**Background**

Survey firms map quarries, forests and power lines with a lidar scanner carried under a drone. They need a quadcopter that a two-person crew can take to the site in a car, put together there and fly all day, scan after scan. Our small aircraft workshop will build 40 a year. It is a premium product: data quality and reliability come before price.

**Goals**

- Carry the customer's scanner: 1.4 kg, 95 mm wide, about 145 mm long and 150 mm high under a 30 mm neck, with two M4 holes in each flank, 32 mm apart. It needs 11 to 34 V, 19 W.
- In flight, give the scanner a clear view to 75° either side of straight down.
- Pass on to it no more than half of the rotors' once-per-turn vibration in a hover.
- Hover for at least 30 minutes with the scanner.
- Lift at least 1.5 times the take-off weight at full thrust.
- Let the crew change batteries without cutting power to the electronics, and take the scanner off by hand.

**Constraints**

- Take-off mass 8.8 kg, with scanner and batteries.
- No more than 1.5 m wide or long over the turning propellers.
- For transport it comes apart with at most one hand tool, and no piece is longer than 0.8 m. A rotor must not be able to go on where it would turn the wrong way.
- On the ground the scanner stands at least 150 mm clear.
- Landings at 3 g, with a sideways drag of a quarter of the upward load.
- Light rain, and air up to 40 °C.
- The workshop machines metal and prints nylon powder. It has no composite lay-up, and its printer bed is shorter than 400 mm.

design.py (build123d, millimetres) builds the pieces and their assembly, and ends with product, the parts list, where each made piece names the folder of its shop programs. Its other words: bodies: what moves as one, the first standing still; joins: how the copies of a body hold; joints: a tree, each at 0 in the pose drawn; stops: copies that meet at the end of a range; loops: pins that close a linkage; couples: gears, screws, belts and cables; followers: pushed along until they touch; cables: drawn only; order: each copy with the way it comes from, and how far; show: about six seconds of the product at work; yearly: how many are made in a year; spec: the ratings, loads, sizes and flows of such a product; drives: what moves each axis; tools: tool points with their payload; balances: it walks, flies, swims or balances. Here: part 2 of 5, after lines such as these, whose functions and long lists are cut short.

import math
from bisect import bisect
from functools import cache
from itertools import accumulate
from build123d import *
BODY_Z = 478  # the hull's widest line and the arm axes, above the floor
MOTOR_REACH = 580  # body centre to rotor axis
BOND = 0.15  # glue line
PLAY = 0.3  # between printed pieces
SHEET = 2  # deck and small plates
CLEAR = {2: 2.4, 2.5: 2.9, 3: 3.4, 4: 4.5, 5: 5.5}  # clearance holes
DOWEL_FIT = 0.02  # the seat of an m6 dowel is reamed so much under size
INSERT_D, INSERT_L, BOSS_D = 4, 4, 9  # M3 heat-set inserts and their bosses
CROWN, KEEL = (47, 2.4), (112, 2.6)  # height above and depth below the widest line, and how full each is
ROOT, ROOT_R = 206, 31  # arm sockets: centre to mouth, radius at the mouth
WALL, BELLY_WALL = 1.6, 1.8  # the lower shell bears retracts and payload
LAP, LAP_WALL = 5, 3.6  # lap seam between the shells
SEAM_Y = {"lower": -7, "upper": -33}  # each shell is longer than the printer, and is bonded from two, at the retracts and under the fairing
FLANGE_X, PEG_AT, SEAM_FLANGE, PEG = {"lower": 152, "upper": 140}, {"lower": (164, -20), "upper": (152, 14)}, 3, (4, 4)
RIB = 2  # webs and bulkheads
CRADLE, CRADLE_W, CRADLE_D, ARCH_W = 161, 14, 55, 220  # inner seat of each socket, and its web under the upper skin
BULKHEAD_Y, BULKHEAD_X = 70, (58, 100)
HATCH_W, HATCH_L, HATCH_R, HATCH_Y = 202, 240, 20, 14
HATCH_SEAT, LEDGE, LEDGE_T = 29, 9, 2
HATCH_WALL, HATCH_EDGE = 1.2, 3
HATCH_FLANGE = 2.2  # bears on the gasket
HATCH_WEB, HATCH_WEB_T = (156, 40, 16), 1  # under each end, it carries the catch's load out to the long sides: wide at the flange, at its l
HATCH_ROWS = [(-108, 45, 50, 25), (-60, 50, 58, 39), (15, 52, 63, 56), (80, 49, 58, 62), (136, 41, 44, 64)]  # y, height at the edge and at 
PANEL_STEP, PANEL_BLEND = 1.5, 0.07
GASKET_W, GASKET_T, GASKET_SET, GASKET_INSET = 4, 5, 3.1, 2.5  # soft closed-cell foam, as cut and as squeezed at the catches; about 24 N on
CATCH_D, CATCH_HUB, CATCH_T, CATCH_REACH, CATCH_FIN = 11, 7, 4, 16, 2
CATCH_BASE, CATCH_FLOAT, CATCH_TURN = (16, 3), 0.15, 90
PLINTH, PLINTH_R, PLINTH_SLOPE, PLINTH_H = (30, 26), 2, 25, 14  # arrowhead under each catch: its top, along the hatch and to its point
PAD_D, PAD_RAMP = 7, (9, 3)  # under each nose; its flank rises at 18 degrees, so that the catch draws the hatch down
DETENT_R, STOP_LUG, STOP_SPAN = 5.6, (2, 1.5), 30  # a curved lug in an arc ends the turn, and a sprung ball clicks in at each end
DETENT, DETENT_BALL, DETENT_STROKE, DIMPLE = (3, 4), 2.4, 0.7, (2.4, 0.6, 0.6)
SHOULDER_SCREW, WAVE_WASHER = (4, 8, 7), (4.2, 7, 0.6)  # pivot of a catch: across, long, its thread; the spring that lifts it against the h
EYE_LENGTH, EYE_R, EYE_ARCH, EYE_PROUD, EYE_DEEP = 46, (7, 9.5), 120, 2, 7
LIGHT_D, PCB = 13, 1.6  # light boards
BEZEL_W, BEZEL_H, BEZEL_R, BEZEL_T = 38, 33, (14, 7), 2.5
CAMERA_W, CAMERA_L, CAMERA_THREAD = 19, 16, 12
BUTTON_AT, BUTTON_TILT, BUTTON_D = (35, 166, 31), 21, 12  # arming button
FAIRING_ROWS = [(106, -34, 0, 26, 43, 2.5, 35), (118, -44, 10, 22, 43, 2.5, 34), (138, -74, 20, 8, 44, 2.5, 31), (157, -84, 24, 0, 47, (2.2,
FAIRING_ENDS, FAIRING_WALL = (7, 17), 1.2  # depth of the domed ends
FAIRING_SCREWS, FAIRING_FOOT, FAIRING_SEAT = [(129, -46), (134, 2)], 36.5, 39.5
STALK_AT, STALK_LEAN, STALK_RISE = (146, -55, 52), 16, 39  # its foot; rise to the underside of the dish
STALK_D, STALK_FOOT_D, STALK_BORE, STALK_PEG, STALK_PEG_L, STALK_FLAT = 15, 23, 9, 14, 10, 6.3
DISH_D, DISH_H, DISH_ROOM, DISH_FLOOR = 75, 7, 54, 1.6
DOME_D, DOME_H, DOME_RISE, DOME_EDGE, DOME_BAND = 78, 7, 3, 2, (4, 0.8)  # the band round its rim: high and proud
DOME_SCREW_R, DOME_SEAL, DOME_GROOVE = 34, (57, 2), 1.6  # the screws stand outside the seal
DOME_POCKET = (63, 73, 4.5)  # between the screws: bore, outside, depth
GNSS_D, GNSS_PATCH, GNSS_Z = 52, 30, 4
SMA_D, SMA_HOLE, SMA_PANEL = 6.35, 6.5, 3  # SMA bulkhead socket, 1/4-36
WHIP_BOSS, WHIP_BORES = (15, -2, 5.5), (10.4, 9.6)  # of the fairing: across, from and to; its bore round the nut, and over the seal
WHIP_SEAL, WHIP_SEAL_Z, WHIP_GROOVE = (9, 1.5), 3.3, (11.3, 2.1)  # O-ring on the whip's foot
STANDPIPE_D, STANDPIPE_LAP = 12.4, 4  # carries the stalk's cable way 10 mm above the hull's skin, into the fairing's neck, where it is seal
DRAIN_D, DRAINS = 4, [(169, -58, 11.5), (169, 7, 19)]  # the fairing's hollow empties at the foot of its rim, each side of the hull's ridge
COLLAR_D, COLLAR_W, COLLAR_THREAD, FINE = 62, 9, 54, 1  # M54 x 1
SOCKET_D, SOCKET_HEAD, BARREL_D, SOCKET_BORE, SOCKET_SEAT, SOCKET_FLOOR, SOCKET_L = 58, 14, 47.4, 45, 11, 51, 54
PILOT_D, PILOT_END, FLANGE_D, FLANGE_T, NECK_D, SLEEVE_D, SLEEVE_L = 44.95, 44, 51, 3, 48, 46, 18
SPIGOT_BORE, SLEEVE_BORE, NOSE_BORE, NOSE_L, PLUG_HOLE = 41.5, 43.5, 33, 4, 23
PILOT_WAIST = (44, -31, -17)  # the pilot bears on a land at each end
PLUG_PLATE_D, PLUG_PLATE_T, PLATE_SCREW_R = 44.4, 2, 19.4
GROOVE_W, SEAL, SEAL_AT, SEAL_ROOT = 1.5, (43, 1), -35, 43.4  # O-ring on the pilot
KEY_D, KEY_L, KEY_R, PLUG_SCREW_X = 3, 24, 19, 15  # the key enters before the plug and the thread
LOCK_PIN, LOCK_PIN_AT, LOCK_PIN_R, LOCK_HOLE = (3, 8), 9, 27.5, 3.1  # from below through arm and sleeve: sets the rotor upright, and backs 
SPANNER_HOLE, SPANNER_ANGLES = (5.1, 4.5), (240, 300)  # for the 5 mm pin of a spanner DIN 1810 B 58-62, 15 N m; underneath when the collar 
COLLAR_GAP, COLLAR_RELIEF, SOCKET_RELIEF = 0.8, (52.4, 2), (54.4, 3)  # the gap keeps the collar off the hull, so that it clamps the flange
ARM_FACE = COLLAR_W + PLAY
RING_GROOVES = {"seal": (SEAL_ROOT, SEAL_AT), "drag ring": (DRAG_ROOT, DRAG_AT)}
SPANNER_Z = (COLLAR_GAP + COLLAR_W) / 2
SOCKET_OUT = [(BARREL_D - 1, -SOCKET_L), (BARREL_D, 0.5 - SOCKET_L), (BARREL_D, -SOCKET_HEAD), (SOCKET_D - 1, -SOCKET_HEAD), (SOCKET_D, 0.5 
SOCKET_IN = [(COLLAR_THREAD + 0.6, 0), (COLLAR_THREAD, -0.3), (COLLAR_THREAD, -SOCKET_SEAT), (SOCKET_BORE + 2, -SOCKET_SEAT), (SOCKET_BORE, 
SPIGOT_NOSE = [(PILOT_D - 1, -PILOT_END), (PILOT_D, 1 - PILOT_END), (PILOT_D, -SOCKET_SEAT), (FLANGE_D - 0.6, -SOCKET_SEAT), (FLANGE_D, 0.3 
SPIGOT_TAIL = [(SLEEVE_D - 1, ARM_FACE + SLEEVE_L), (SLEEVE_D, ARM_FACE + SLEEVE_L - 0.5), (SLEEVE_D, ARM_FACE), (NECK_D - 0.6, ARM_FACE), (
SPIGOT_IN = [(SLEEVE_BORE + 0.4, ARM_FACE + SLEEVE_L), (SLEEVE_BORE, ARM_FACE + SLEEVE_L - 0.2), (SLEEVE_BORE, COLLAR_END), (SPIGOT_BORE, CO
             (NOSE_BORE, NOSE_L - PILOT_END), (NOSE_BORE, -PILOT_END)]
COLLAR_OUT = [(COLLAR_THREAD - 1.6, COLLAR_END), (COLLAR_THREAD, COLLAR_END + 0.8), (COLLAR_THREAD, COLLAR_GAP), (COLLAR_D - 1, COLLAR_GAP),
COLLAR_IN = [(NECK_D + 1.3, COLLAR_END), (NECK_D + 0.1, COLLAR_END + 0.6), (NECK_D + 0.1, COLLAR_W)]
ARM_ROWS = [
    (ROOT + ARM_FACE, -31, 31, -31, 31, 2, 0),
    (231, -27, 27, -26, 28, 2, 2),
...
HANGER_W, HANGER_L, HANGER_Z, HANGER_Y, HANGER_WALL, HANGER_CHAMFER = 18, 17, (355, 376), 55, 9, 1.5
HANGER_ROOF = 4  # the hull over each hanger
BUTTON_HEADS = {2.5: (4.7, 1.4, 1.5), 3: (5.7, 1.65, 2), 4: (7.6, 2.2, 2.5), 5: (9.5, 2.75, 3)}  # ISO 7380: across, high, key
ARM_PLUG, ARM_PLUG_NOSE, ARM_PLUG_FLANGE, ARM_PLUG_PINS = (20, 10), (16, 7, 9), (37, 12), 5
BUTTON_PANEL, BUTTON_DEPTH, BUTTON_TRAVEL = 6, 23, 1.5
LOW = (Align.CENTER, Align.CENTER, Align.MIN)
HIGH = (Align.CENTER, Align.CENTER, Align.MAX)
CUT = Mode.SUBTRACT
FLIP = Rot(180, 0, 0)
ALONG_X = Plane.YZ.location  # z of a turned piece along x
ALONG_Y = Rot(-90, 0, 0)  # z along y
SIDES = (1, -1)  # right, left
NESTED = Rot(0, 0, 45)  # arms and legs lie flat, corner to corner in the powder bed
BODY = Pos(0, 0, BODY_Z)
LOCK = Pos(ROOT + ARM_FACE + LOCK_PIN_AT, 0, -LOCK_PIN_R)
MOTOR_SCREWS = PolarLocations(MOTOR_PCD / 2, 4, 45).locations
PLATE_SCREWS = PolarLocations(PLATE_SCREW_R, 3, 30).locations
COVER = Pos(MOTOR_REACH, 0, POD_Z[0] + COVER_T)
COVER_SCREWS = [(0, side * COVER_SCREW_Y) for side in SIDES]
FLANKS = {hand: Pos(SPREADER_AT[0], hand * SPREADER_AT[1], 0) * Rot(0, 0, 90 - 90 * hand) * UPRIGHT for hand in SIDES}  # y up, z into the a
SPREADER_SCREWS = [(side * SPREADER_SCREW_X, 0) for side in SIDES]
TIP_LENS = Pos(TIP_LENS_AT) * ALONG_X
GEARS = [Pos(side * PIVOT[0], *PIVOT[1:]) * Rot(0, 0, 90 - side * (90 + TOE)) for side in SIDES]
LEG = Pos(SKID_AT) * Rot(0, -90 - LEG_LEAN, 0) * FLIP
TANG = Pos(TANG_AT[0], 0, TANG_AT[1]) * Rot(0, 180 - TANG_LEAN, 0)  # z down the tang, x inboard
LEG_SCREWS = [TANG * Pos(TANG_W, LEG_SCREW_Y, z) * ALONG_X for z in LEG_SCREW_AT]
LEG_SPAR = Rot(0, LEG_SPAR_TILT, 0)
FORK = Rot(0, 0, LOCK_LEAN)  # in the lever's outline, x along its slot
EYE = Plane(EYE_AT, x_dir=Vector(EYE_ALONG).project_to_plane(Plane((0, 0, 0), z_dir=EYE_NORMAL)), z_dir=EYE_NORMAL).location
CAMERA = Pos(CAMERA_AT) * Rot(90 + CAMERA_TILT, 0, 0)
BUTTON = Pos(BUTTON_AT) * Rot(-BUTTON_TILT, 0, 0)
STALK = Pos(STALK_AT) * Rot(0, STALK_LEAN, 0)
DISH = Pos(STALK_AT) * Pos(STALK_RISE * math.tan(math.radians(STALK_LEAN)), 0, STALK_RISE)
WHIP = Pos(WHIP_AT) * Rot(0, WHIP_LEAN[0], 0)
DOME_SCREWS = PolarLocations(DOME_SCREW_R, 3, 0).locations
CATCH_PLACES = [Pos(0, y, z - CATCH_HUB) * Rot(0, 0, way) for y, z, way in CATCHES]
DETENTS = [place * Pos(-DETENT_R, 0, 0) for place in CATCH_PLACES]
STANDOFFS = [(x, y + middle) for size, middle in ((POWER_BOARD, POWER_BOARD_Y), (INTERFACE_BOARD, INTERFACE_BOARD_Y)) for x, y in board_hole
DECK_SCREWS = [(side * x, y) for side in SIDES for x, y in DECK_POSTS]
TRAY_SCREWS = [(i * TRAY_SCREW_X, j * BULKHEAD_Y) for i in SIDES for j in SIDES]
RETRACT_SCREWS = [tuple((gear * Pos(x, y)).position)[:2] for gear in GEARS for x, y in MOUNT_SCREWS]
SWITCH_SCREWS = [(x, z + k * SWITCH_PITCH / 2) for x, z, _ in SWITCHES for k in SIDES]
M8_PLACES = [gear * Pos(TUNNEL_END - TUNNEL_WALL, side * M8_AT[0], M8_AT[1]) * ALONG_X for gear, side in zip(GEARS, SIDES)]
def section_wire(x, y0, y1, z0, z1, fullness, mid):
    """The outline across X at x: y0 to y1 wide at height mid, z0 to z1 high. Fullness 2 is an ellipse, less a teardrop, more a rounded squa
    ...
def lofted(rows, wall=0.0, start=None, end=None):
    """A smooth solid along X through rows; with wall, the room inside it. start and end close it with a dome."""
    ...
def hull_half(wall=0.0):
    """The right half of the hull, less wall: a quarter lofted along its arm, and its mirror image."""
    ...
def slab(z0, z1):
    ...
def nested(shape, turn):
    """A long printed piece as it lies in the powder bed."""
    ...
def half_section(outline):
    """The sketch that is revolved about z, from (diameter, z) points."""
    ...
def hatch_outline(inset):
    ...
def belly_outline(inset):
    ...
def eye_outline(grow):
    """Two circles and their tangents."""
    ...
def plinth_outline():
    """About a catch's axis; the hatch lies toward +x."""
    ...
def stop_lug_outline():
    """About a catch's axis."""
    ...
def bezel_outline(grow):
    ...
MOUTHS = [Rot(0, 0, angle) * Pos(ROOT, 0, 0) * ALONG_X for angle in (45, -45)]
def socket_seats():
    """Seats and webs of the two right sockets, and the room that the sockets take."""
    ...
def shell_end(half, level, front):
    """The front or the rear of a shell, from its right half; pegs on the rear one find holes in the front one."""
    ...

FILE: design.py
@cache
def lower_half():
    seats, bores = socket_seats()
    gear, belly, hanger = BODY.inverse() * GEARS[0], BELLY_Z - BODY_Z, HANGER_Z[1] - BODY_Z
    hangers = [(RAIL_X, end * HANGER_Y, hanger) for end in SIDES]
    belly_screws = [(x, y, belly) for x, y in BELLY_SCREWS if x > 0]
    deck_posts = [(x, y, DECK_Z) for x, y in DECK_POSTS]
    tray_posts = [(x, y, TRAY_Z) for x, y in TRAY_SCREWS if x > 0]
    tunnel, hanger_l = (Align.MIN, Align.CENTER, Align.MAX), 2 * HANGER_L - HANGER_WALL
    beams = [gear * Pos(-PIVOT[0] - 2, side * (TUNNEL_W + BEAM_T) / 2, ROOF + TUNNEL_ROOF) for side in SIDES]
    niche, niche_w = gear * Pos(NICHE_END, (TUNNEL_W / 2 + NICHE_SIDE) / 2, ROOF + MOUNT_T), TUNNEL_W / 2 - NICHE_SIDE
    with BuildPart() as pads:  # flat lands for the belly cover and the hangers
        with BuildSketch(Plane.XY.offset(belly)):
            add(belly_outline(0))
            split(bisect_by=Plane.YZ)
        extrude(amount=14)
        with Locations(*hangers):
            Box(HANGER_W, hanger_l, 8, align=LOW)
    with BuildPart() as ribs:
        add(seats)
        with Locations(gear * Pos(TUNNEL_END - TUNNEL_WALL, 0, ROOF + TUNNEL_ROOF)):
            Box(150, TUNNEL_W + 2 * RIB, 60, align=tunnel)
        with Locations(niche * Pos(-TUNNEL_WALL, 0, TUNNEL_ROOF - MOUNT_T)):
            Box(30, niche_w + 2 * TUNNEL_WALL, ROOF + TUNNEL_ROOF - NICHE_FLOOR + TUNNEL_WALL, align=tunnel)
        with Locations(*beams):
            Box(PIVOT[0] + TUNNEL_END + 12, BEAM_T, 60, align=tunnel)
        extrude(Pos(0, 0, belly) * belly_outline(BELLY_RIM - BELLY_REBATE[0] - RIB), BELLY_LIP - 2)
        with Locations(*[(BULKHEAD_X[0], end * BULKHEAD_Y, TRAY_Z) for end in SIDES]):
            Box(BULKHEAD_X[1] - BULKHEAD_X[0], RIB, KEEL[0], align=tunnel)
        with Locations(*deck_posts):
            Cylinder(BOSS_D / 2, KEEL[0], align=HIGH)
        with Locations(*tray_posts):
            Cylinder(BOSS_D / 2, 10, align=HIGH)
        with Locations(*belly_screws):
            Cylinder(BOSS_D / 2, 12, align=LOW)
        with Locations(*[(x, y, z + HANGER_ROOF) for x, y, z in hangers]):
            Box(HANGER_W + 2 * (PLAY + RIB), hanger_l + 2 * (PLAY + RIB), 16, align=HIGH)
        extrude(CAMERA * Pos(0, 0, -BEZEL_T - RIB) * bezel_outline(RIB), 12)
        with Locations((FLANGE_X["lower"], SEAM_Y["lower"], 0)):
            Box(40, 2 * SEAM_FLANGE, 1 - DECK_Z, align=tunnel)
    with BuildPart() as cuts:
        add(bores)
        with Locations(gear * Pos(TUNNEL_END, 0, ROOF + MOUNT_T)):
            Box(150, TUNNEL_W, 60, align=tunnel)
        with Locations(niche):
            Box(30, niche_w, ROOF + MOUNT_T - NICHE_FLOOR, align=tunnel)
        with Locations(BODY.inverse() * M8_PLACES[0]):
            Cylinder(M8_HOLE / 2, 8)
        with Locations(gear * Pos(TUNNEL_END - TUNNEL_WALL - M8_WAY, M8_AT[0], M8_AT[1])):  # lets the socket's flange past the belly's rim
            Box(M8_WAY - M8_BACK, M8_THREAD, M8_FLANGE[0] / 2 + PLAY, align=tunnel)
        with Locations(*[gear * Pos(x, y, ROOF) for x, y in MOUNT_SCREWS]):
            Cylinder(CLEAR[4] / 2, 12)
        with Locations(*[gear * Pos(x, y, ROOF) for x, y in FRAME_SCREWS]):  # the heads on the mount plate locate it
            Cylinder(BUTTON_HEADS[3][0] / 2 + PLAY, 12)
        with Locations(Pos(LEAD_WAY_X, beams[1].position.Y, LEAD_WAY_Z) * ALONG_Y):
            Cylinder(LEAD_WAY_D / 2, 3 * BEAM_T)
        extrude(Pos(0, 0, belly - 1) * belly_outline(BELLY_RIM), BELLY_LIP + 2)
        extrude(Pos(0, 0, belly - 1) * belly_outline(BELLY_RIM - BELLY_REBATE[0]), BELLY_REBATE[1] + 1)
        with Locations(*deck_posts, *tray_posts, *belly_screws):
            Cylinder(INSERT_D / 2, 2 * (INSERT_L + 3))
        with Locations(*hangers):
            Cylinder(CLEAR[4] / 2, 12)
            Box(HANGER_W + 2 * PLAY, hanger_l + 2 * PLAY, 10, align=HIGH)
            with Locations((0, 0, HANGER_ROOF)):
                Cylinder(5.5, 10, align=LOW)
        extrude(CAMERA * Pos(0, 0, -BEZEL_T) * bezel_outline(PLAY), 12)
        with Locations(CAMERA):
            Cylinder(CAMERA_THREAD / 2 + BOND, 20)
    with BuildPart() as lip:  # rises inside the upper shell, between the sockets
        add(hull_half(WALL + PLAY) & slab(-1, LAP))
        with PolarLocations(ROOT - SOCKET_HEAD - 2, 2, -45, 180):
            Box(40, 100, 2 * LAP, align=(Align.MIN, Align.CENTER, Align.MIN), mode=CUT)
    with BuildPart() as room:
        add(hull_half(BELLY_WALL) & slab(-150, 1 - LAP))
        add(hull_half(WALL + PLAY + LAP_WALL) & slab(-LAP - 1, LAP + 1))
        add(ribs.part & slab(-150, 0), mode=CUT)
    with BuildPart() as half:
        add(hull_half() & slab(-150, 0))
        add(pads.part)
        add(lip.part)
        add(room.part, mode=CUT)
        add(cuts.part, mode=CUT)
    return half.part


def make_front_lower_shell():
    return shell_end(lower_half(), "lower", True)


def make_rear_lower_shell():
    return shell_end(lower_half(), "lower", False)


@cache
def upper_half():
    seats, bores = socket_seats()
    screws = [(x, y, FAIRING_FOOT) for x, y in FAIRING_SCREWS]
    with BuildPart() as pads:  # plinths of the catches, and lands under the fairing
        for place in CATCH_PLACES:
            extrude(place * plinth_outline(), -PLINTH_H, taper=-PLINTH_SLOPE)
            extrude(place * stop_lug_outline(), STOP_LUG[1], dir=(0, 0, 1))
        split(bisect_by=Plane.YZ)
        with Locations(*screws):
            Cylinder(BOSS_D / 2, 6, align=HIGH)
        with Locations(WHIP):
            Cylinder(6, SMA_PANEL, align=HIGH)
        with Locations(STALK * Pos(0, 0, -STALK_PEG_L - BOND)):
            Cylinder(STANDPIPE_D / 2, 14, align=HIGH)
    with BuildPart() as ribs:
        add(seats)
        with Locations(*[mouth * Pos(0, LAP + 1, CRADLE - ROOT) for mouth in MOUTHS]):
            Box(ARCH_W, CROWN[0], RIB + 1, align=(Align.CENTER, Align.MIN, Align.CENTER))
        extrude(Pos(0, 0, HATCH_SEAT - LEDGE_T) * hatch_outline(-WALL), 30)
        extrude(EYE * Pos(0, 0, -EYE_DEEP - WALL) * eye_outline(WALL), 20)
        with Locations(*[place.position for place in CATCH_PLACES], *screws):
            Cylinder(BOSS_D / 2, 11, align=HIGH)
        with Locations(WHIP * Pos(0, 0, 1 - SMA_PANEL)):
            Cylinder(7, 6, align=LOW)
        with Locations((FLANGE_X["upper"], SEAM_Y["upper"], LAP + 1)):
            Box(50, 2 * SEAM_FLANGE, CROWN[0], align=(Align.MIN, Align.CENTER, Align.MIN))
    with BuildPart() as cuts:
        add(bores)
        extrude(Pos(0, 0, HATCH_SEAT) * hatch_outline(0), 30)
        extrude(Pos(0, 0, HATCH_SEAT - LEDGE_T - 0.5) * hatch_outline(LEDGE), 10)
        extrude(EYE * Pos(0, 0, -EYE_DEEP) * eye_outline(BOND), 20)
        with Locations(EYE):
            Cylinder(2.5, 24)
        with Locations(*[place.position for place in CATCH_PLACES], *screws):
            Cylinder(INSERT_D / 2, 2 * (SHOULDER_SCREW[2] + 1))
        with Locations(*DETENTS):
            Cylinder(DETENT[0] / 2 + 0.05, DETENT[1], align=HIGH)
        with Locations(WHIP):
            Cylinder(SMA_HOLE / 2, 20)
            with Locations((0, 0, -SMA_PANEL)):
                Cylinder(5.5, 6, align=HIGH)
        with Locations(STALK):
            Cylinder(STALK_BORE / 2, 36, align=HIGH)
    with BuildPart() as half:
        add(hull_half() & slab(0, 100))
        add(pads.part)
        add(hull_half(WALL) - ribs.part, mode=CUT)
        add(cuts.part, mode=CUT)
    return half.part


def make_front_upper_shell():
    return shell_end(upper_half(), "upper", True)


def make_rear_upper_shell():
    with BuildPart() as rear:
        add(shell_end(upper_half(), "upper", False))
        with Locations(BUTTON):
            Cylinder(11, BUTTON_PANEL, align=HIGH)
            Cylinder(BUTTON_D / 2 + 0.1, 20, mode=CUT)
    return rear.part


def hatch_dome(drop):
    """Arched across, with a raised middle panel that widens toward the rear."""
    half, count, sections = HATCH_W / 2 + 2, 12, []
    for y, edge, crown, panel in HATCH_ROWS:
        points = []
        for t in (k / count for k in range(-count, count + 1)):  # the panel's shoulder lies at t = 1/2
            x, step = half * t + (panel - half / 2) * math.sin(math.pi * t), (1 + math.tanh((abs(t) - 0.5) / PANEL_BLEND)) / 2
            points.append(Vector(x, y, crown - drop - (crown - edge - PANEL_STEP) * (x / half) ** 2 - PANEL_STEP * step))
        sides = Wire.make_polygon([points[-1], (half, y, 0), (-half, y, 0), points[0]], close=False)
        sections.append(Wire([Edge.make_spline(points, parameters=list(range(len(points)))), *sides.edges()]))
    return Solid.make_loft(sections)


def make_hatch():
    foot, gap = HATCH_SEAT + GASKET_SET, 2 * PLAY
    (wide, narrow, deep), web_y = HATCH_WEB, HATCH_L / 2 - LEDGE - 1 - HATCH_WEB_T  # the webs dip into the opening
    with BuildPart() as room:
        extrude(Pos(0, 0, foot + HATCH_FLANGE) * hatch_outline(gap + HATCH_WALL), 40)
        add(hatch_dome(HATCH_WALL), mode=Mode.INTERSECT)
        fillet(room.faces().sort_by(Axis.Z)[-1].edges(), HATCH_EDGE - 1)
        with BuildSketch(Plane.XY.offset(foot - 1)):  # inside the flange that bears on the gasket
            add(hatch_outline(LEDGE - 1))
            with Locations((0, HATCH_Y)):
                Rectangle(HATCH_W, 2 * web_y, mode=Mode.INTERSECT)
        extrude(amount=HATCH_FLANGE + 2)
    with BuildPart() as pads:  # under the catches
        with Locations(*[place * Pos(CATCH_REACH - 2, 0, CATCH_HUB) for place in CATCH_PLACES]):
            Cone(PAD_D / 2 + PAD_RAMP[0], PAD_D / 2, PAD_RAMP[1], align=HIGH)
            with Locations((0, 0, -PAD_RAMP[1])):
                Cylinder(PAD_D / 2 + PAD_RAMP[0], 2 * HATCH_EDGE, align=HIGH)
        extrude(Pos(0, 0, foot) * hatch_outline(gap + PLAY), 40, mode=Mode.INTERSECT)
    with BuildPart() as hatch:
        extrude(Pos(0, 0, foot) * hatch_outline(gap), 40)
        add(hatch_dome(0), mode=Mode.INTERSECT)
        fillet(hatch.faces().sort_by(Axis.Z)[-1].edges(), HATCH_EDGE)
        add(pads.part)
        add(room.part, mode=CUT)
        with BuildSketch(*[Plane.XZ.offset(end * (web_y + HATCH_WEB_T / 2) - HATCH_Y) for end in SIDES]):
            Polygon((-wide / 2, foot), (-narrow / 2, foot - deep), (narrow / 2, foot - deep), (wide / 2, foot), align=None)
        extrude(amount=HATCH_WEB_T / 2, both=True)
    return hatch.part


def make_hatch_gasket():
    with BuildPart() as gasket:
        with BuildSketch():
            add(hatch_outline(GASKET_INSET))
            add(hatch_outline(GASKET_INSET + GASKET_W), mode=CUT)
        extrude(amount=GASKET_T)
    return gasket.part


def make_hatch_catch():
    (lug, lug_h), (wide, narrow, deep) = STOP_LUG, DIMPLE
    slack = math.degrees(BOND / DETENT_R)
    with BuildPart() as catch:
        with BuildSketch(Plane.XY.offset(CATCH_HUB)):
            SlotCenterPoint((CATCH_REACH / 2 - 1, 0), (CATCH_REACH - 2, 0), CATCH_D - 2)
        extrude(amount=CATCH_T)
        chamfer(catch.edges().group_by(Axis.Z)[0], 0.8)
        with Locations((0, 0, CATCH_FLOAT)):
            Cylinder(CATCH_D / 2, CATCH_HUB + CATCH_T - CATCH_FLOAT, align=LOW)
            Cylinder(CATCH_BASE[0] / 2, CATCH_BASE[1], align=LOW)
        with BuildSketch(Plane.XY.offset(CATCH_HUB + CATCH_T)):  # thumb grip
            SlotCenterPoint((CATCH_REACH - 5, 0), (CATCH_REACH - 2, 0), 4)
        extrude(amount=CATCH_FIN)
        fillet(catch.edges().group_by(Axis.Z)[-1], 1.2)
        with Locations((0, 0, CATCH_HUB + CATCH_T)):
            CounterBoreHole(SHOULDER_SCREW[0] / 2 + BOND, WAVE_WASHER[1] / 2 + PLAY, CATCH_HUB + CATCH_T - SHOULDER_SCREW[1])
        Cylinder(WAVE_WASHER[1] / 2 + BOND, WAVE_WASHER[2], align=LOW, mode=CUT)
        with BuildSketch():
            with BuildLine(mode=Mode.PRIVATE):
                arc = CenterArc((0, 0), DETENT_R, slack - CATCH_TURN - STOP_SPAN / 2, CATCH_TURN + STOP_SPAN - 2 * slack)
            SlotArc(arc, lug + 2 * BOND + 0.02)
        extrude(amount=lug_h + PLAY, mode=CUT)
        with Locations(*[Rot(0, 0, -turn) * Pos(-DETENT_R, 0, CATCH_FLOAT) for turn in (0, CATCH_TURN)]):
            Cone(wide / 2, narrow / 2, deep, align=LOW, mode=CUT)
    return catch.part


def make_nose_lens():
    with BuildPart() as lens:
        extrude(eye_outline(0), EYE_DEEP + 2 * EYE_PROUD)
        with Locations(Pos(0, 0, EYE_DEEP + EYE_PROUD - EYE_ARCH) * ALONG_Y * Rot(0, 0, 90)):
            Cylinder(EYE_ARCH, 40, mode=Mode.INTERSECT)
        fillet(lens.faces().sort_by(Axis.Z)[-1].edges(), 2.5)
        Cylinder(LIGHT_D / 2 + 0.4, 5, align=LOW, mode=CUT)
    return lens.part


def make_camera_bezel():
    with BuildPart() as bezel:
        extrude(bezel_outline(0), -BEZEL_T)
        chamfer(bezel.edges().group_by(Axis.Z)[-1], 0.6)
        Hole(CAMERA_THREAD / 2 + BOND)
    return bezel.part


def make_belly_cover():
    with BuildPart() as cover:
        extrude(belly_outline(0), -SHEET)
        chamfer(cover.edges().group_by(Axis.Z)[0], 0.8)
        with BuildSketch():  # rim that finds the opening
            add(belly_outline(BELLY_RIM + PLAY))
            add(belly_outline(BELLY_RIM + RIB), mode=CUT)
        extrude(amount=BELLY_LIP)
        with Locations(*BELLY_SCREWS):
            Hole(CLEAR[3] / 2)
        with Locations((0, PAYLOAD_SOCKET_Y)):
            Hole(6.1)  # GX12 socket
        with Locations((0, VENT_Y)):
            Hole(3)
    return cover.part


def make_belly_gasket():
    width, thick = BELLY_SEAL
    with BuildPart() as gasket:
        with BuildSketch():
            add(belly_outline(BELLY_RIM - width))
            add(belly_outline(BELLY_RIM), mode=CUT)
        extrude(amount=thick)
    return gasket.part


# ================================================================== antennas
@cache
def make_right_fairing():
    screws = [(x, y, FAIRING_FOOT) for x, y in FAIRING_SCREWS]
    with BuildPart() as room:
        add(lofted(FAIRING_ROWS, FAIRING_WALL, *FAIRING_ENDS))
        with Locations(*screws):
            Cylinder(5, 20, align=LOW, mode=CUT)
        with Locations(STALK):
            Cylinder(STALK_PEG / 2 + 2, STALK_PEG_L + STANDPIPE_LAP, align=HIGH, mode=CUT)
    with BuildPart() as fairing:
        add(lofted(FAIRING_ROWS, 0, *FAIRING_ENDS))
        with Locations(STALK):  # neck
            Cone(STALK_FOOT_D / 2 + 1, STALK_FOOT_D / 2 - 3, 20, align=HIGH)
        add(room.part, mode=CUT)
        with Locations(WHIP * Pos(0, 0, WHIP_BOSS[1])):
            Cylinder(WHIP_BOSS[0] / 2, WHIP_BOSS[2] - WHIP_BOSS[1], align=LOW)
        add(hull_half(-PLAY), mode=CUT)
        with BuildSketch(Plane(STALK)):
            Circle(STALK_PEG / 2 + BOND)
            with Locations((STALK_FLAT + BOND, 0)):
                Rectangle(4, STALK_PEG, align=(Align.MIN, Align.CENTER), mode=CUT)
        extrude(amount=-STALK_PEG_L - 6, mode=CUT)
        with Locations(*screws):
            Cylinder(BOSS_D / 2 + PLAY, 10, align=HIGH, mode=CUT)
            Cylinder(CLEAR[3] / 2, 20, mode=CUT)
            with Locations((0, 0, FAIRING_SEAT - FAIRING_FOOT)):
                Cylinder(3.2, 20, align=LOW, mode=CUT)
        with Locations(WHIP):
            Cylinder(WHIP_BORES[1] / 2, 24, mode=CUT)
            with Locations((0, 0, PLAY)):  # clear of the hull's land
                Cylinder(6.4, 12, align=HIGH, mode=CUT)
            with Locations((0, 0, WHIP_SEAL_Z)):
                Cylinder(WHIP_BORES[0] / 2, 12, align=HIGH, mode=CUT)
                Cylinder(WHIP_GROOVE[0] / 2, WHIP_GROOVE[1], mode=CUT)
        with Locations(*[Pos(at) * ALONG_X for at in DRAINS]):
            Cylinder(DRAIN_D / 2, 12, mode=CUT)
    return fairing.part


def make_left_fairing():
    with BuildPart() as fairing:
        mirror(make_right_fairing(), about=Plane.YZ)
    return fairing.part


def make_stalk():
    """Stalk and dish, about the middle of the dish's underside."""
    foot = DISH.inverse() * STALK
    length = STALK_RISE / math.cos(math.radians(STALK_LEAN))
    with BuildPart() as stalk:
        with BuildSketch(Plane(foot) * Plane.XZ.location):
            with BuildLine():
                flare = Spline((STALK_FOOT_D / 2, 1.2), (STALK_D / 2, 9), tangents=((-1, 0.6), (0, 1)))
                head = Spline((STALK_D / 2, length - 7), (STALK_D / 2 + 1.5, length + 4), tangents=((0, 1), (0.3, 1)))
                Line(flare @ 1, head @ 0)
                Polyline(head @ 1, (0, length + 4), (0, 0), (STALK_FOOT_D / 2, 0), flare @ 0)
            make_face()
        revolve(axis=Axis.Z.located(foot))
        split(bisect_by=Plane.XY.offset(1), keep=Keep.BOTTOM)
        with BuildSketch(Plane(foot)):  # peg, clocked by its flat
            Circle(STALK_PEG / 2)
            with Locations((STALK_FLAT, 0)):
                Rectangle(4, STALK_PEG, align=(Align.MIN, Align.CENTER), mode=CUT)
        extrude(amount=-STALK_PEG_L)
        revolve(half_section([(0, 0), (DISH_D - 6, 0), (DISH_D, 2.5), (DISH_D, DISH_H), (DISH_ROOM, DISH_H), (DISH_ROOM, GNSS_Z), (GNSS_D - 6, GNSS_Z), (GNSS_D - 6, DISH_FLOOR), (0, DISH_FLOOR)]), Axis.Z)
        bore, cord = DOME_SEAL
        revolve(half_section([(bore - 0.3, DISH_H), (bore - 0.3, DISH_H - DOME_GROOVE), (bore + 2.6 * cord, DISH_H - DOME_GROOVE), (bore + 2.6 * cord, DISH_H)]), Axis.Z, mode=CUT)
        with Locations(foot):
            Cylinder(STALK_BORE / 2, 100, mode=CUT)
        with Locations(*[place * FLIP for place in DOME_SCREWS]):
            CounterBoreHole(1.2, 2.2, 2)
    return stalk.part


def make_dome():
    band, crown = DOME_BAND[0], DOME_D / 2 - DOME_BAND[1]
    with BuildPart() as dome:
        with BuildSketch(Plane.XZ) as profile:
            Polygon((DISH_ROOM / 2, 0), (DOME_D / 2, 0), (DOME_D / 2, band), (crown, band), (crown, DOME_H), (0, DOME_H + DOME_RISE), (0, DOME_H + DOME_RISE - WALL), (DISH_ROOM / 2, DOME_H - 1), align=None)
            fillet(profile.vertices().sort_by_distance((crown, DOME_H))[0], DOME_EDGE)
            fillet(profile.vertices().sort_by_distance((DOME_D / 2, 0))[0], 1)
        revolve(axis=Axis.Z)
        with BuildSketch():
            Circle(DOME_POCKET[1] / 2)
            Circle(DOME_POCKET[0] / 2, mode=CUT)
            with Locations(*DOME_SCREWS):
                Circle(BOSS_D / 2, mode=CUT)
        extrude(amount=DOME_POCKET[2], mode=CUT)
        with Locations(*DOME_SCREWS):
            Cylinder(0.85, 5.5, align=LOW, mode=CUT)
    return dome.part


# ================================================================== arms
def make_arm_socket():
    with BuildPart() as socket:
        revolve(half_section([*SOCKET_OUT, *SOCKET_IN, (PLUG_HOLE, -SOCKET_L)]), Axis.Z)
        with Locations((0, 0, -SOCKET_SEAT)):
            Cylinder(SOCKET_RELIEF[0] / 2, SOCKET_RELIEF[1], align=LOW, mode=CUT)
        with Locations((0, KEY_R, -SOCKET_FLOOR)):
            Hole((KEY_D - DOWEL_FIT) / 2)
        with Locations(*[(side * PLUG_SCREW_X, 0, -SOCKET_FLOOR) for side in SIDES]):
            Hole(3 / 2)
    return socket.part


def groove_section(root, middle, width, outside):
    return half_section([(root, middle - width / 2), (outside, middle - width / 2), (outside, middle + width / 2), (root, middle + width / 2)])


def make_arm_spigot():
    with BuildPart() as spigot:
        revolve(half_section([*SPIGOT_NOSE, *SPIGOT_TAIL[-2::-1], *SPIGOT_IN]), Axis.Z)
        for root, middle in RING_GROOVES.values():
            revolve(groove_section(root, middle, GROOVE_W, FLANGE_D), Axis.Z, mode=CUT)
        waist, start, end = PILOT_WAIST
        revolve(groove_section(waist, (start + end) / 2, end - start, FLANGE_D), Axis.Z, mode=CUT)
        with Locations((0, 0, -PILOT_END)):
            with Locations((0, KEY_R)):
                Cylinder(KEY_D / 2 + 0.05, NOSE_L, align=LOW, mode=CUT)
            with Locations(*PLATE_SCREWS):
                Cylinder(2.5 / 2, NOSE_L, align=LOW, mode=CUT)
        with Locations(Pos(0, 0, ARM_FACE + LOCK_PIN_AT) * ALONG_X):  # through both walls, for either hand
            Cylinder(LOCK_HOLE / 2, NECK_D, mode=CUT)
    return spigot.part


def make_plug_plate():
    with BuildPart() as plate:
        with BuildSketch():
            Circle(PLUG_PLATE_D / 2)
            RectangleRounded(ARM_PLUG[0] + 2 * PLAY, ARM_PLUG[1] + 2 * PLAY, 3, mode=CUT)
        extrude(amount=PLUG_PLATE_T)
        with Locations((0, KEY_R)):
            Hole(CLEAR[3] / 2)
        with Locations(*PLATE_SCREWS):
            Hole(CLEAR[2.5] / 2)
        with GridLocations(2 * PLUG_SCREW_X, 0, 2, 1):
            Hole(3 / 2)
    return plate.part


def make_arm_collar():
    with BuildPart() as collar:
        revolve(half_section([*COLLAR_OUT, *COLLAR_IN[::-1]]), Axis.Z)
        d, width = COLLAR_RELIEF
        revolve(groove_section(d, COLLAR_GAP - width / 2, width, COLLAR_D), Axis.Z, mode=CUT)
        with Locations(*[Rot(0, 0, angle) * Pos(COLLAR_D / 2, 0, SPANNER_Z) * ALONG_X for angle in SPANNER_ANGLES]):
            Cylinder(SPANNER_HOLE[0] / 2, SPANNER_HOLE[1], align=HIGH, mode=CUT)
    return collar.part


def backing_outline(grow):
    with BuildSketch() as outline:
        Circle(SEAT_D / 2 + grow)
        Rectangle(BACKING_W + 2 * grow, BACKING_W + 2 * grow, mode=Mode.INTERSECT)
    return outline.sketch

def cover_outline(grow):
    with BuildSketch() as outline:
        Circle(COVER_D / 2 + grow)
        Rectangle(COVER_W + 2 * grow, 2 * COVER_D, mode=Mode.INTERSECT)
    return outline.sketch


def make_pod_cover():
    with BuildPart() as cover:
        extrude(cover_outline(0), -COVER_T)
        with Locations(*COVER_SCREWS):
            Hole(CLEAR[2] / 2)
    return cover.part


def make_heat_spreader():
    """Carries the speed controller on its face z = 0; the fins stand on its other side."""
    length, width, thick = SPREADER_SIZE
    with BuildPart() as spreader:
        with BuildSketch():
            RectangleRounded(length, width, 3)
        extrude(amount=-thick)
        with BuildSketch(Plane.XY.offset(-thick)):
            with GridLocations(FIN_T + FIN_GAP, 0, FINS, 1):
                Rectangle(FIN_T, width)
        extrude(amount=-FIN_H)
        with Locations(*SPREADER_SCREWS):
            Hole(CLEAR[3] / 2)
    return spreader.part


def blister(wall, face):
    """The swelling on the flank of a right arm, less wall at its sides and face at its face."""
    (x, y), (top, root), height = SPREADER_AT, BLISTER_L, SPREADER_SIZE[1] - 2 * wall
    with BuildPart() as swelling:
        with BuildSketch(Plane.XY.offset(-height / 2)):
            Polygon((x - root / 2 + 2 * wall, 0), (x + root / 2 - 2 * wall, 0), (x + top / 2, y - face), (x - top / 2, y - face), align=None)
        extrude(amount=height)
    return swelling.part


@cache
def right_arm():
    low, high = POD_Z
    motor, grommet, mouth, flank = Pos(MOTOR_REACH, 0, high), Pos(LEAD_GROMMET_AT), Pos(ROOT + ARM_FACE, 0, 0) * ALONG_X, FLANKS[1]
    (start, end), floor, boss, deck = SPAR_X, ROOT + ARM_FACE + SLEEVE_L + 0.5, SLEEVE_BORE / 2 - BOND, high - SHEET - POD_DECK
    inserts, ledge = [flank * Pos(at) for at in SPREADER_SCREWS], low + COVER_T + COVER_LEDGE
    with BuildPart() as pod:
        with Locations((MOTOR_REACH, 0, low)):
            Cylinder(POD_D / 2, high - SEAT_PROUD - low, align=LOW)
        fillet(pod.edges().sort_by(Axis.Z)[0], POD_EDGE[0])
        fillet(pod.edges().sort_by(Axis.Z)[-1], POD_EDGE[1])
    with BuildPart() as room:
        add(lofted(ARM_ROWS, ARM_WALL))
        add(blister(ARM_WALL, BLISTER_T))
        with Locations(*inserts):
            Cylinder(BOSS_D / 2, INSERT_L + 3, align=LOW, mode=CUT)
        with Locations(Pos(floor + RIB, 0, 0) * ALONG_X):  # solid round the spigot
            Cylinder(ROOT_R + 2, 2 * SLEEVE_L, align=HIGH, mode=CUT)
        with Locations(*[(x, 0, 0) for x in SPAR_RIBS]):
            Box(SPAR_RIB, 60, 60, mode=CUT)
        with Locations((end + RIB, 0, 0)):
            Box(SPAR_SEAT + RIB, 60, 60, align=(Align.MAX, Align.CENTER, Align.CENTER), mode=CUT)
        with Locations(motor):
            Cylinder(POD_D / 2 - 1, 40, align=HIGH, mode=CUT)
    with BuildPart() as arm:
        add(lofted(ARM_ROWS))
        add(pod.part)
        add(blister(0, 0))
        with Locations(grommet):
            Cylinder(LEAD_GROMMET[2] / 2 + 1.5, 5, align=HIGH)
        add(room.part, mode=CUT)
        with Locations(mouth):
            Cylinder(SLEEVE_D / 2 + BOND, 2 * SLEEVE_L + 1, mode=CUT)
            Cone(SLEEVE_D / 2 + 0.8, SLEEVE_D / 2, 0.8, align=LOW, mode=CUT)
        with BuildSketch(Plane.YZ.offset(start)):  # boss that carries the spar into the spigot
            Circle(boss)
            Circle(boss - SPAR_WALL, mode=CUT)
            Rectangle(RIB, 2 * boss - SPAR_WALL)
            with Locations((0, SPAR_Z)):
                Circle(SPAR_D / 2 + SPAR_WALL - 0.2)
        extrude(amount=floor + 1 - start)
        with Locations(Pos(end, 0, SPAR_Z) * ALONG_X):
            Cylinder(SPAR_D / 2 + BOND, end - start, align=HIGH, mode=CUT)
            Cylinder(SPAR_BORE / 2 - 1, 2 * RIB + 2, mode=CUT)
        with Locations(*[Pos(floor, side * ROOT_WAY[1], ROOT_WAY[2]) * ALONG_X for side in SIDES]):
            Cylinder(ROOT_WAY[0] / 2, 2 * RIB + 2, mode=CUT)
        with Locations(*[Pos(x, 0, KEEL_WAY[1]) * ALONG_X for x in (*SPAR_RIBS, end - RIB)]):
            Cylinder(KEEL_WAY[0] / 2, SPAR_SEAT + 2 * RIB, mode=CUT)
        with Locations(LOCK):
            Cylinder(LOCK_HOLE / 2, 2 * LOCK_PIN[1], mode=CUT)
        with BuildSketch(Plane(flank)):
            with Locations((0, ESC_Z)):
                RectangleRounded(*BLISTER_OPENING, 2)
        extrude(amount=ESC[2] + 1, mode=CUT)
        with Locations(*inserts):
            Cylinder(INSERT_D / 2, INSERT_L + 1.5, align=LOW, mode=CUT)
        with Locations(motor):
            Cylinder(SEAT_D / 2 + PLAY, SHEET, align=HIGH, mode=CUT)
            with Locations(*MOTOR_SCREWS):
                Cylinder(CLEAR[3] / 2, 2 * SHEET + POD_DECK, align=HIGH, mode=CUT)
        extrude(COVER * cover_outline(PLAY), -2 * low - COVER_T, mode=CUT)
        extrude(COVER * backing_outline(PLAY), deck - low - COVER_T, mode=CUT)
        with BuildSketch(Plane(origin=(MOTOR_REACH, 0, ledge))):
            add(cover_outline(0))
            with Locations(*COVER_SCREWS):
                Rectangle(COVER_RIB, COVER_RIB, mode=CUT)
        extrude(amount=deck - SHEET - ledge, mode=CUT)
        with Locations((MOTOR_REACH, 0, ledge)):
            Box(POD_D / 2 + 2, *POD_WINDOW, align=(Align.MAX, Align.CENTER, Align.MIN), mode=CUT)
        with Locations(*[COVER * Pos(at) for at in COVER_SCREWS]):
            Cylinder(0.85, 6, align=LOW, mode=CUT)
        with Locations(grommet):
            Cylinder(LEAD_GROMMET[0] / 2, 5, align=HIGH, mode=CUT)
            with Locations((0, 0, -GROMMET_T)):
                Cylinder(LEAD_GROMMET[2] / 2 + 0.2, 5, align=HIGH, mode=CUT)
        with Locations(TIP_LENS):
            Cylinder(TIP_LENS_D / 2 + BOND, 5, align=LOW, mode=CUT)
            Cylinder(LIGHT_D / 2 + BOND, 2 * PCB, mode=CUT)
            Cylinder(2.5, 12, mode=CUT)
    return arm.part


def make_right_arm():
    return nested(right_arm(), NESTED)


def make_left_arm():
    with BuildPart() as arm:
        mirror(right_arm(), about=Plane.XZ)
    return nested(arm.part, NESTED)


def make_motor_seat():
    with BuildPart() as seat:
        with BuildSketch():
            Circle(SEAT_D / 2)
            with Locations(*MOTOR_SCREWS):
                Circle(CLEAR[3] / 2, mode=CUT)
        extrude(amount=SHEET)
    return seat.part


def make_backing_plate():
    with BuildPart() as plate:
        extrude(backing_outline(0), SHEET)
        Hole(BACKING_HOLE / 2)
        with Locations(*MOTOR_SCREWS):
            Hole(CLEAR[3] / 2)
    return plate.part


def make_tip_lens():
    with BuildPart() as lens:
        Cylinder(TIP_LENS_D / 2, TIP_LENS_L, align=LOW)
        fillet(lens.edges().sort_by(Axis.Z)[-1], 5)
        Cylinder(TIP_LENS_D / 2 - 2, 4, align=LOW, mode=CUT)
    return lens.part


def make_propeller_plate():
    with BuildPart() as plate:
        with BuildSketch():
            Circle(HUB_D / 2)
            with GridLocations(2 * PROP_SCREW_X, 0, 2, 1):
                Circle(CLEAR[3] / 2, mode=CUT)
        extrude(amount=SHEET)
    return plate.part


# ================================================================== retracts and legs
def cheek(switch_holes):
    with BuildPart() as plate:
        with BuildSketch() as outline:
            Polygon(*CHEEK_OUTLINE[::-1], align=None)
            fillet(outline.vertices().sort_by_distance(CHEEK_OUTLINE[3])[0], 4)
            with Locations((sum(SLOT_X) / 2, SCREW_Z)):  # guides the nut; its inner end is the up stop
                RectangleRounded(SLOT_X[1] - SLOT_X[0], SLOT_W, SLOT_R, mode=CUT)
        extrude(amount=CHEEK_T)
        Hole(BUSH_D / 2)
        with Locations(PAD_AT):
            Hole(GUIDE_PAD_D / 2)
        with Locations(*CHEEK_SCREWS):
            Hole(CLEAR[3] / 2)
        with Locations(*CHEEK_DOWELS):
            Hole((CHEEK_DOWEL_D + DOWEL_FIT) / 2)
        if switch_holes:
            with Locations(*SWITCH_SCREWS):
                Hole(2.5 / 2)
    return plate.part


def make_front_cheek():
    return cheek(False)


def make_rear_cheek():
    return cheek(True)


def waist_outline():
    with BuildSketch() as outline:
        with Locations((sum(WAIST_X) / 2, (BAR_Z + ROOF) / 2)):
            RectangleRounded(WAIST_X[1] - WAIST_X[0], 3 * (ROOF - BAR_Z), ROOF - BAR_Z - 0.5)
    return outline.sketch


def frame_outline():
    with BuildSketch() as outline:
        Polygon(*FRAME_OUTLINE[::-1], align=None)
        fillet([outline.vertices().sort_by_distance(FRAME_OUTLINE[k])[0] for k in (6, 7)], MILL_R)
        with Locations((POST_X[1] + 1.8, BAR_Z - 1)):  # corner relief, clear of the bush's flange
            Circle(MILL_R, mode=CUT)
    return outline.sketch


def make_retract_frame():
    with BuildPart() as frame:
        extrude(frame_outline(), FRAME_T)
        for z in (0, (FRAME_T + WAIST_T) / 2):
            extrude(Pos(0, 0, z) * waist_outline(), (FRAME_T - WAIST_T) / 2, mode=CUT)
        with Locations(*CHEEK_SCREWS):
            Hole(3 / 2)
        with Locations(*CHEEK_DOWELS):
            Hole((CHEEK_DOWEL_D - DOWEL_FIT) / 2)
        with Locations(Pos(POST_X[1], SCREW_Z, FRAME_T / 2) * ALONG_X):
            Hole(THRUST_BUSH[1] / 2)
        with Locations(*[Pos(x, ROOF, FRAME_T / 2 + y) * ALONG_Y for x, y in FRAME_SCREWS]):
            Cylinder(3 / 2, ROOF - SCREW_Z, align=HIGH, mode=CUT)
        with Locations(*[Pos(FRAME_END, z, FRAME_T / 2 + y) * ALONG_X for y, z in MOTOR_PLATE_SCREWS]):
            Cylinder(3 / 2, MOTOR_PLATE_DEEP, align=LOW, mode=CUT)
    return frame.part


def make_mount_plate():
    with BuildPart() as plate:
        with BuildSketch() as outline:
            with Locations((MOUNT_NOSE, 0)):
                Rectangle(MOUNT_NOSE - MOUNT_AT[1], FRAME_T, align=(Align.MAX, Align.CENTER))
            for x, width in zip(MOUNT_AT, MOUNT_BARS):
                with Locations((x, 0)):
                    Rectangle(width, MOUNT_W)
            fillet(outline.vertices(), 3)
        extrude(amount=MOUNT_T)
        with Locations(*FRAME_SCREWS):
            Hole(CLEAR[3] / 2)
        with Locations(*MOUNT_SCREWS):
            Hole(CLEAR[4] / 2)
    return plate.part


def tang_point(along, outward):
    lean = math.radians(TANG_LEAN)
    return (TANG_AT[0] + along * math.sin(lean) + outward * math.cos(lean), TANG_AT[1] - along * math.cos(lean) + outward * math.sin(lean))


def make_lever():
    """Fork, tail, hub and tang in one outline."""
    fork = [tuple((FORK * Pos(point)).position)[:2] for point in FORK_OUTLINE]
    tang = [tang_point(0, -SHOULDER_W), tang_point(0, 0), tang_point(TANG_L, 0), tang_point(TANG_L, TANG_W), tang_point(0, TANG_W)]
    with BuildPart() as lever:
        with BuildSketch() as outline:
            Polygon(*fork, *LEVER_TAIL, *LEVER_HEEL, *tang, *LEVER_HORN, align=None)
            corner = lambda *spots: [outline.vertices().sort_by_distance(spot)[0] for spot in spots]
            fillet(corner(fork[0], fork[2], LEVER_TAIL[0], LEVER_TAIL[3], *LEVER_HEEL, tang[1], *LEVER_HORN[2:]), MILL_R)
            chamfer(corner(fork[1], *LEVER_TAIL[1:3], tang[2], tang[3]), 1)
            with Locations(FORK * Pos(FORK_OUTLINE[0][0], FORK_OFFSET)):
                SlotCenterToCenter(2 * (FORK_OUTLINE[0][0] - FORK_SLOT_AT), FORK_SLOT_W, mode=CUT)
        extrude(amount=LEVER_T)
        Hole((PIN_D - DOWEL_FIT) / 2)
        with BuildSketch(Plane.XY.offset((LEVER_T - FORK_GAP) / 2)):
            for turn, (start, end) in GAP_CUTS:
                with Locations(Rot(0, 0, turn) * Pos((start + end) / 2, GAP_FLOOR + GAP_D / 2)):
                    SlotCenterToCenter(end - start, GAP_D)
        extrude(amount=FORK_GAP, mode=CUT)
        with Locations(*[Pos(*tang_point(along, 0), LEVER_T / 2 - LEG_SCREW_Y) * Rot(0, 0, TANG_LEAN) * ALONG_X for along in LEG_SCREW_AT]):
            Cylinder(3 / 2, TANG_W + 1, align=LOW, mode=CUT)
    return lever.part


def make_shoe():
    """Its top faces the nut, and is chamfered clear of the trunnion's root."""
    with BuildPart() as shoe:
        with BuildSketch():
            Circle(SHOE_D / 2)
            Rectangle(2 * SHOE_D, SHOE_FLATS, mode=Mode.INTERSECT)
        extrude(amount=SHOE_Y[1] - SHOE_Y[0])
        Hole(SHOE_BORE / 2)
        chamfer(shoe.faces().sort_by(Axis.Z)[-1].inner_wires()[0].edges(), TRUNNION_ROOT)
    return shoe.part


BUSH_OUT = [(BUSH_D - 0.6, CHEEK_T), (BUSH_D + 0.03, CHEEK_T - 0.3), (BUSH_D + 0.03, 0), (BUSH_FLANGE[0], 0), (BUSH_FLANGE[0], -BUSH_FLANGE[1])]
BUSH_BORE = PIN_D + 0.06  # closes by 0.02 when it is pressed in


def make_pivot_bush():
    with BuildPart() as bush:
        revolve(half_section([*BUSH_OUT, (BUSH_BORE, -BUSH_FLANGE[1]), (BUSH_BORE, CHEEK_T)]), Axis.Z)
    return bush.part


GUIDE_PAD_OUT = [(GUIDE_PAD_D - 0.6, CHEEK_T), (GUIDE_PAD_D + 0.03, CHEEK_T - 0.3), (GUIDE_PAD_D + 0.03, 0), (GUIDE_PAD_HEAD, 0), (GUIDE_PAD_HEAD, 0.3 - BUSH_FLANGE[1]), (GUIDE_PAD_HEAD - 0.6, -BUSH_FLANGE[1])]


def make_guide_pad():
    with BuildPart() as pad:
        revolve(half_section([*GUIDE_PAD_OUT, (GREASE_HOLE, -BUSH_FLANGE[1]), (GREASE_HOLE, CHEEK_T)]), Axis.Z)
    return pad.part


LEAD_THREADED = [(LEAD_D - 1, LEAD_X[1]), (LEAD_D, LEAD_X[1] - 0.5), (LEAD_D, LEAD_COLLAR_X + LEAD_COLLAR[1]), (LEAD_COLLAR[0], LEAD_COLLAR_X + LEAD_COLLAR[1]), (LEAD_COLLAR[0], LEAD_COLLAR_X)]
LEAD_JOURNAL = [(TAIL_D - 0.6, LEAD_X[0]), (TAIL_D, LEAD_X[0] + 0.3), (TAIL_D, TAIL_THREAD[0]), (JOURNAL_D, TAIL_THREAD[0] + 0.5), (JOURNAL_D, LEAD_COLLAR_X), (LEAD_COLLAR[0], LEAD_COLLAR_X)]
LEAD_THREAD_END = NUT_UP - NUT_D / 2 - 1.5


def make_lead_screw():
    with BuildPart() as screw:
        revolve(half_section([(0, LEAD_X[1]), *LEAD_THREADED, *LEAD_JOURNAL[-2::-1], (0, LEAD_X[0])]), Axis.Z)
        with Locations(Pos(0, 0, CROSS_PIN_X) * ALONG_X):
            Hole(CROSS_PIN_D / 2)
    return screw.part


NUT_ENDS = [[(TRUNNION_D - 0.8, y), (TRUNNION_D, y - math.copysign(0.4, y)), (TRUNNION_D, math.copysign(NUT_W / 2, y)), (NUT_D, math.copysign(NUT_W / 2, y))] for y in TRUNNION_Y]
STRIKER_END = TRUNNION_Y[1] + STRIKER_L
NUT_ENDS[1][:0] = [(STRIKER_D - 0.6, STRIKER_END), (STRIKER_D, STRIKER_END - 0.3), (STRIKER_D, TRUNNION_Y[1])]


def make_lead_nut():
    with BuildPart() as nut:
        with BuildSketch(Plane.XZ) as profile:
            Polygon(*[(d / 2, z) for d, z in ((0, TRUNNION_Y[0]), *NUT_ENDS[0], *NUT_ENDS[1][::-1], (0, STRIKER_END))], align=None)
            fillet([profile.vertices().sort_by_distance((TRUNNION_D / 2, end * NUT_W / 2))[0] for end in SIDES], TRUNNION_ROOT)
        revolve(axis=Axis.Z)
        with Locations(ALONG_X):
            Hole(LEAD_D / 2)
        with Locations(*[(0, side * (NUT_FLATS + NUT_D) / 2, end * (NUT_FLATS_Y + NUT_D / 2)) for side in SIDES for end in SIDES]):
            Box(NUT_D, NUT_D, NUT_D, mode=CUT)
    return nut.part


def make_coupling():
    with BuildPart() as coupling:
        with Locations((0, 0, COUPLING_X[0])):
            Cylinder(COUPLING_D / 2, COUPLING_X[1] - COUPLING_X[0], align=LOW)
        chamfer(coupling.edges().filter_by(GeomType.CIRCLE), 0.4)
        with Locations((0, 0, COUPLING_X[1])):
            CounterSinkHole(COUPLING_BORE / 2, COUPLING_BORE / 2 + 0.3, counter_sink_angle=90)
            Box(COUPLING_D + 1, *COUPLING_SLOT, align=HIGH, mode=CUT)
        with Locations(Pos(0, 0, SET_SCREW_X) * ALONG_X):
            Cylinder(3 / 2, COUPLING_D + 1, mode=CUT)
    return coupling.part


def make_motor_plate():
    with BuildPart() as plate:
        with BuildSketch():
            with Locations((0, sum(MOTOR_PLATE_Z) / 2)):
                RectangleRounded(FRAME_T, MOTOR_PLATE_Z[1] - MOTOR_PLATE_Z[0], 2)
            with Locations(*MOTOR_PLATE_SCREWS):
                Circle(CLEAR[3] / 2, mode=CUT)
            with Locations((0, SCREW_Z)):
                Circle(GEAR_BOSS[0] / 2 + 0.1, mode=CUT)
                with GridLocations(2 * GEAR_SCREW_Y, 0, 2, 1):
                    Circle(CLEAR[2] / 2, mode=CUT)
        extrude(amount=SHEET)
    return plate.part


LEG_SCREW_OUT = [(2.3, -LEG_SCREW_L), (3, 0.35 - LEG_SCREW_L), (3, 0), (KNOB_NECK[0], 0), (KNOB_NECK[0], KNOB_NECK[1]), (KNOB[0] - 0.8, KNOB_NECK[1]), (KNOB[0], KNOB_NECK[1] + 0.4),
                 (KNOB[0], KNOB_NECK[1] + KNOB[1] - 0.4), (KNOB[0] - 0.8, KNOB_NECK[1] + KNOB[1])]
LEG_SCREW_THREAD = 9


def make_leg_screw():
    with BuildPart() as screw:
        revolve(half_section([(0, -LEG_SCREW_L), *LEG_SCREW_OUT, (0, KNOB_NECK[1] + KNOB[1])]), Axis.Z)
    return screw.part


def leg_spar_outline(grow):
    with BuildSketch(Plane.YZ) as sketch:
        RectangleRounded(LEG_SPAR_W + 2 * grow, LEG_SPAR_W + 2 * grow, 1.3 + grow)
    return sketch.sketch


def make_leg_spar():
    foot = LEG_ROWS[0][0]
    with BuildPart() as spar:
        with BuildSketch(Plane.YZ.offset(foot)):
            RectangleRounded(LEG_SPAR_W, LEG_SPAR_W, 1.3)
            RectangleRounded(LEG_SPAR_BORE, LEG_SPAR_BORE, 0.3, mode=CUT)
        extrude(amount=LEG_SPAR_END - foot)
        with Locations(*[(x, 0, 0) for x in FOOT_SCREWS]):
            Cylinder(CLEAR[2.5] / 2, LEG_SPAR_W, align=LOW, mode=CUT)
    return spar.part


def knee_point(along, inward):
    """From the tang into the knee's outline, which lies in the leg's x and z."""
    point = (LEG.inverse() * TANG * Pos(inward, 0, along)).position
    return point.X, point.Z


def make_knee():
    (top, lap), (tip, root), (nose, ease), half = KNEE_LAP, KNEE_PEG, KNEE_NOSE, PEG_W / 2
    peg = [tuple((Rot(0, 0, -LEG_SPAR_TILT) * Pos(point)).position)[:2] for point in ((root, half), (tip, half), (tip, ease - half), (tip + nose, -half), (root, -half))]
    waist = [knee_point(*point) for point in KNEE_WAIST]
    with BuildPart() as knee:
        with BuildSketch() as outline:
            Polygon(*peg, knee_point(lap, TANG_W), knee_point(top, TANG_W), knee_point(top, 0), *waist[::-1], align=None)
            fillet([outline.vertices().sort_by_distance(point)[0] for point in (peg[-1], *waist)], TEE_R)
        extrude(amount=PEG_W)
        with Locations(*[Pos(*knee_point(along, 0), half + LEG_SCREW_Y) * Rot(0, 0, LEG_LEAN - TANG_LEAN) * ALONG_Y for along in LEG_SCREW_AT]):
            Cylinder(CLEAR[3] / 2, 2 * TANG_W + 2, mode=CUT)
    return knee.part


def make_leg():
    tang, foot, socket = LEG.inverse() * TANG, LEG_ROWS[0][0], TANG_W + BOND
    screws, outer = [LEG.inverse() * place for place in LEG_SCREWS], (Align.MAX, Align.CENTER, Align.MIN)
    with BuildPart() as room:
        add(lofted(LEG_ROWS, LEG_WALL))
        with Locations(tang * Pos(0, 0, -20)):  # solid round tang and knee
            Box(60, 60, TANG_L + 18, align=LOW, mode=CUT)
        Box(2 * LEG_FOOT, 60, 80, mode=CUT)  # and round the spar's foot
        for x, width in LEG_RIBS:
            with Locations((x, 0, 0)):
                Box(width, 60, 80, mode=CUT)
    with BuildPart() as leg:
        add(lofted(LEG_ROWS))
        with Locations(tang):
            Box(60, 60, 30, align=HIGH, mode=CUT)
        with Locations(LEG_SPAR * Pos(foot + BOND, 0, 0)):  # its foot is square to the spar
            Box(4, 60, 60, align=(Align.MAX, Align.CENTER, Align.CENTER), mode=CUT)
        with Locations(*[(x, 0, z) for x, z in FOOT_STUDS]):
            Sphere(STUD_D / 2)
        add(room.part, mode=CUT)
        with Locations(tang):
            Box(2 * socket, LEG_SPAR_BORE, 2 * TANG_L + 4, align=LOW, mode=CUT)  # the knee's way in
            with Locations((BOND, 0, 0)):
                Box(socket + BOND, LEVER_T + PLAY, TANG_L + 1, align=outer, mode=CUT)
                Box(socket + BOND + 0.5, LEVER_T + PLAY + 1, MILL_R, align=outer, mode=CUT)  # lead-in
            with Locations((MILL_R, 0, 0)):  # clear of the tang's root radius
                Box(MILL_R, LEVER_T + PLAY + 1, MILL_R, align=outer, mode=CUT)
        with Locations(*screws):
            Cylinder(LEG_SCREW_WAY / 2, 10, align=LOW, mode=CUT)
        extrude(LEG_SPAR * Pos(foot - 1, 0, 0) * leg_spar_outline(BOND), LEG_SPAR_END - foot + 2, mode=CUT)
        with Locations(*[LEG_SPAR * Pos(x, 0, FOOT_SCREW_Z) for x in FOOT_SCREWS]):
            Cylinder(CLEAR[2.5] / 2, FOOT_SCREW_Z, align=HIGH, mode=CUT)
            Cylinder(BUTTON_HEADS[2.5][0] / 2 + PLAY, 3, align=LOW, mode=CUT)
    return nested(leg.part, NESTED)


def make_leg_band():
    _, y0, y1, z0, z1, fullness, mid = LEG_ROWS[3]
    outline = lambda x, grow: Face(section_wire(x, y0 - grow, y1 + grow, z0 - grow, z1 + grow, fullness, mid))
    rim, width = BAND_RIM
    with BuildPart() as band:
        extrude(outline(0, BOND + BAND_T), BAND_H, dir=(1, 0, 0))
        for x in (0, BAND_H - width):
            extrude(outline(x, BOND + BAND_T + rim), width, dir=(1, 0, 0))
        with Locations((BAND_H + 1, 0, z1 + BOND + BAND_T)):  # stud on its outer side
            Sphere(STUD_D / 2)
        extrude(outline(-1, BOND), BAND_H + 6, dir=(1, 0, 0), mode=CUT)
    return band.part


def tee_outline():
    """Stem along x, skid along y."""
    with BuildSketch() as outline:
        Rectangle(TEE_T, TEE_L)
        Rectangle(STEM_L, PEG_W, align=(Align.MIN, Align.CENTER))
        fillet([v for v in outline.vertices() if v.X == TEE_T / 2 and abs(v.Y) < PEG_W], TEE_R)
    return outline.sketch


def make_skid_tee():
    with BuildPart() as tee:
        extrude(tee_outline(), TEE_T / 2, both=True)
        rims = [e for face in tee.faces().filter_by(Axis.Z) for e in face.edges()]
        chamfer([e for e in rims if abs(e.center().Y) < TEE_L / 2 - 0.1 and e.center().X < STEM_L - 0.1], TEE_CHAMFER)
        with Locations(ALONG_Y):
            Hole(SKID_D / 2 + 0.05)
        with Locations(*[(LEG_ROWS[0][0], 0, side * (PEG_W + TEE_T) / 2) for side in SIDES]):  # square peg in the spar
            Box(STEM_L, TEE_T, TEE_T, align=(Align.MIN, Align.CENTER, Align.CENTER), mode=CUT)
        with Locations(*[(x, 0, 0) for x in FOOT_SCREWS]):
            Hole(2.5 / 2)
    return tee.part


def buffer_hub(length):
    with BuildPart() as hub:
        Cylinder(BUFFER_D / 2 - BUFFER_WALL, length)
        chamfer(hub.edges().filter_by(GeomType.CIRCLE), 0.5)
        Hole(SKID_D / 2 + BOND)
        Cylinder(HUB_ROOM / 2, length - 2 * HUB_LAND, mode=CUT)
    return hub.part


def buffer_tyre(length):
    with BuildPart() as tyre:
        Cylinder(BUFFER_D / 2, length - 2 * BUFFER_LIP)
        Hole(BUFFER_D / 2 - BUFFER_WALL)
    return tyre.part


def make_end_hub():
    return buffer_hub(END_BUFFER_L)


def make_middle_hub():
    return buffer_hub(MID_BUFFER_L)


def make_end_tyre():
    return buffer_tyre(END_BUFFER_L)


def make_middle_tyre():
    return buffer_tyre(MID_BUFFER_L)


# ================================================================== decks, boards and payload mount
def make_avionics_deck():
    """Carries the boards, and is the backing plate of both retracts."""
    with BuildPart() as deck:
        with BuildSketch() as outline:
            with Locations((0, sum(DECK_Y) / 2)):
                Rectangle(DECK_W, DECK_Y[1] - DECK_Y[0])
            with Locations((0, PIVOT[1])):
                Rectangle(2 * WING_X, WING_W)
            fillet(outline.vertices(), 5)
            for x, y, width, length in DECK_WINDOWS:
                with Locations((x, y)):
                    RectangleRounded(width, length, 4, mode=CUT)
        extrude(amount=SHEET)
        with Locations(*RETRACT_SCREWS):
            Hole(CLINCH[0] / 2)
        with Locations(*DECK_SCREWS, (RADIO_SCREW_X, RADIO_Y), (-RADIO_SCREW_X, RADIO_Y)):
            Hole(CLEAR[3] / 2)
        with Locations(*STANDOFFS):
            Hole(STANDOFF_D / 2)
    return deck.part
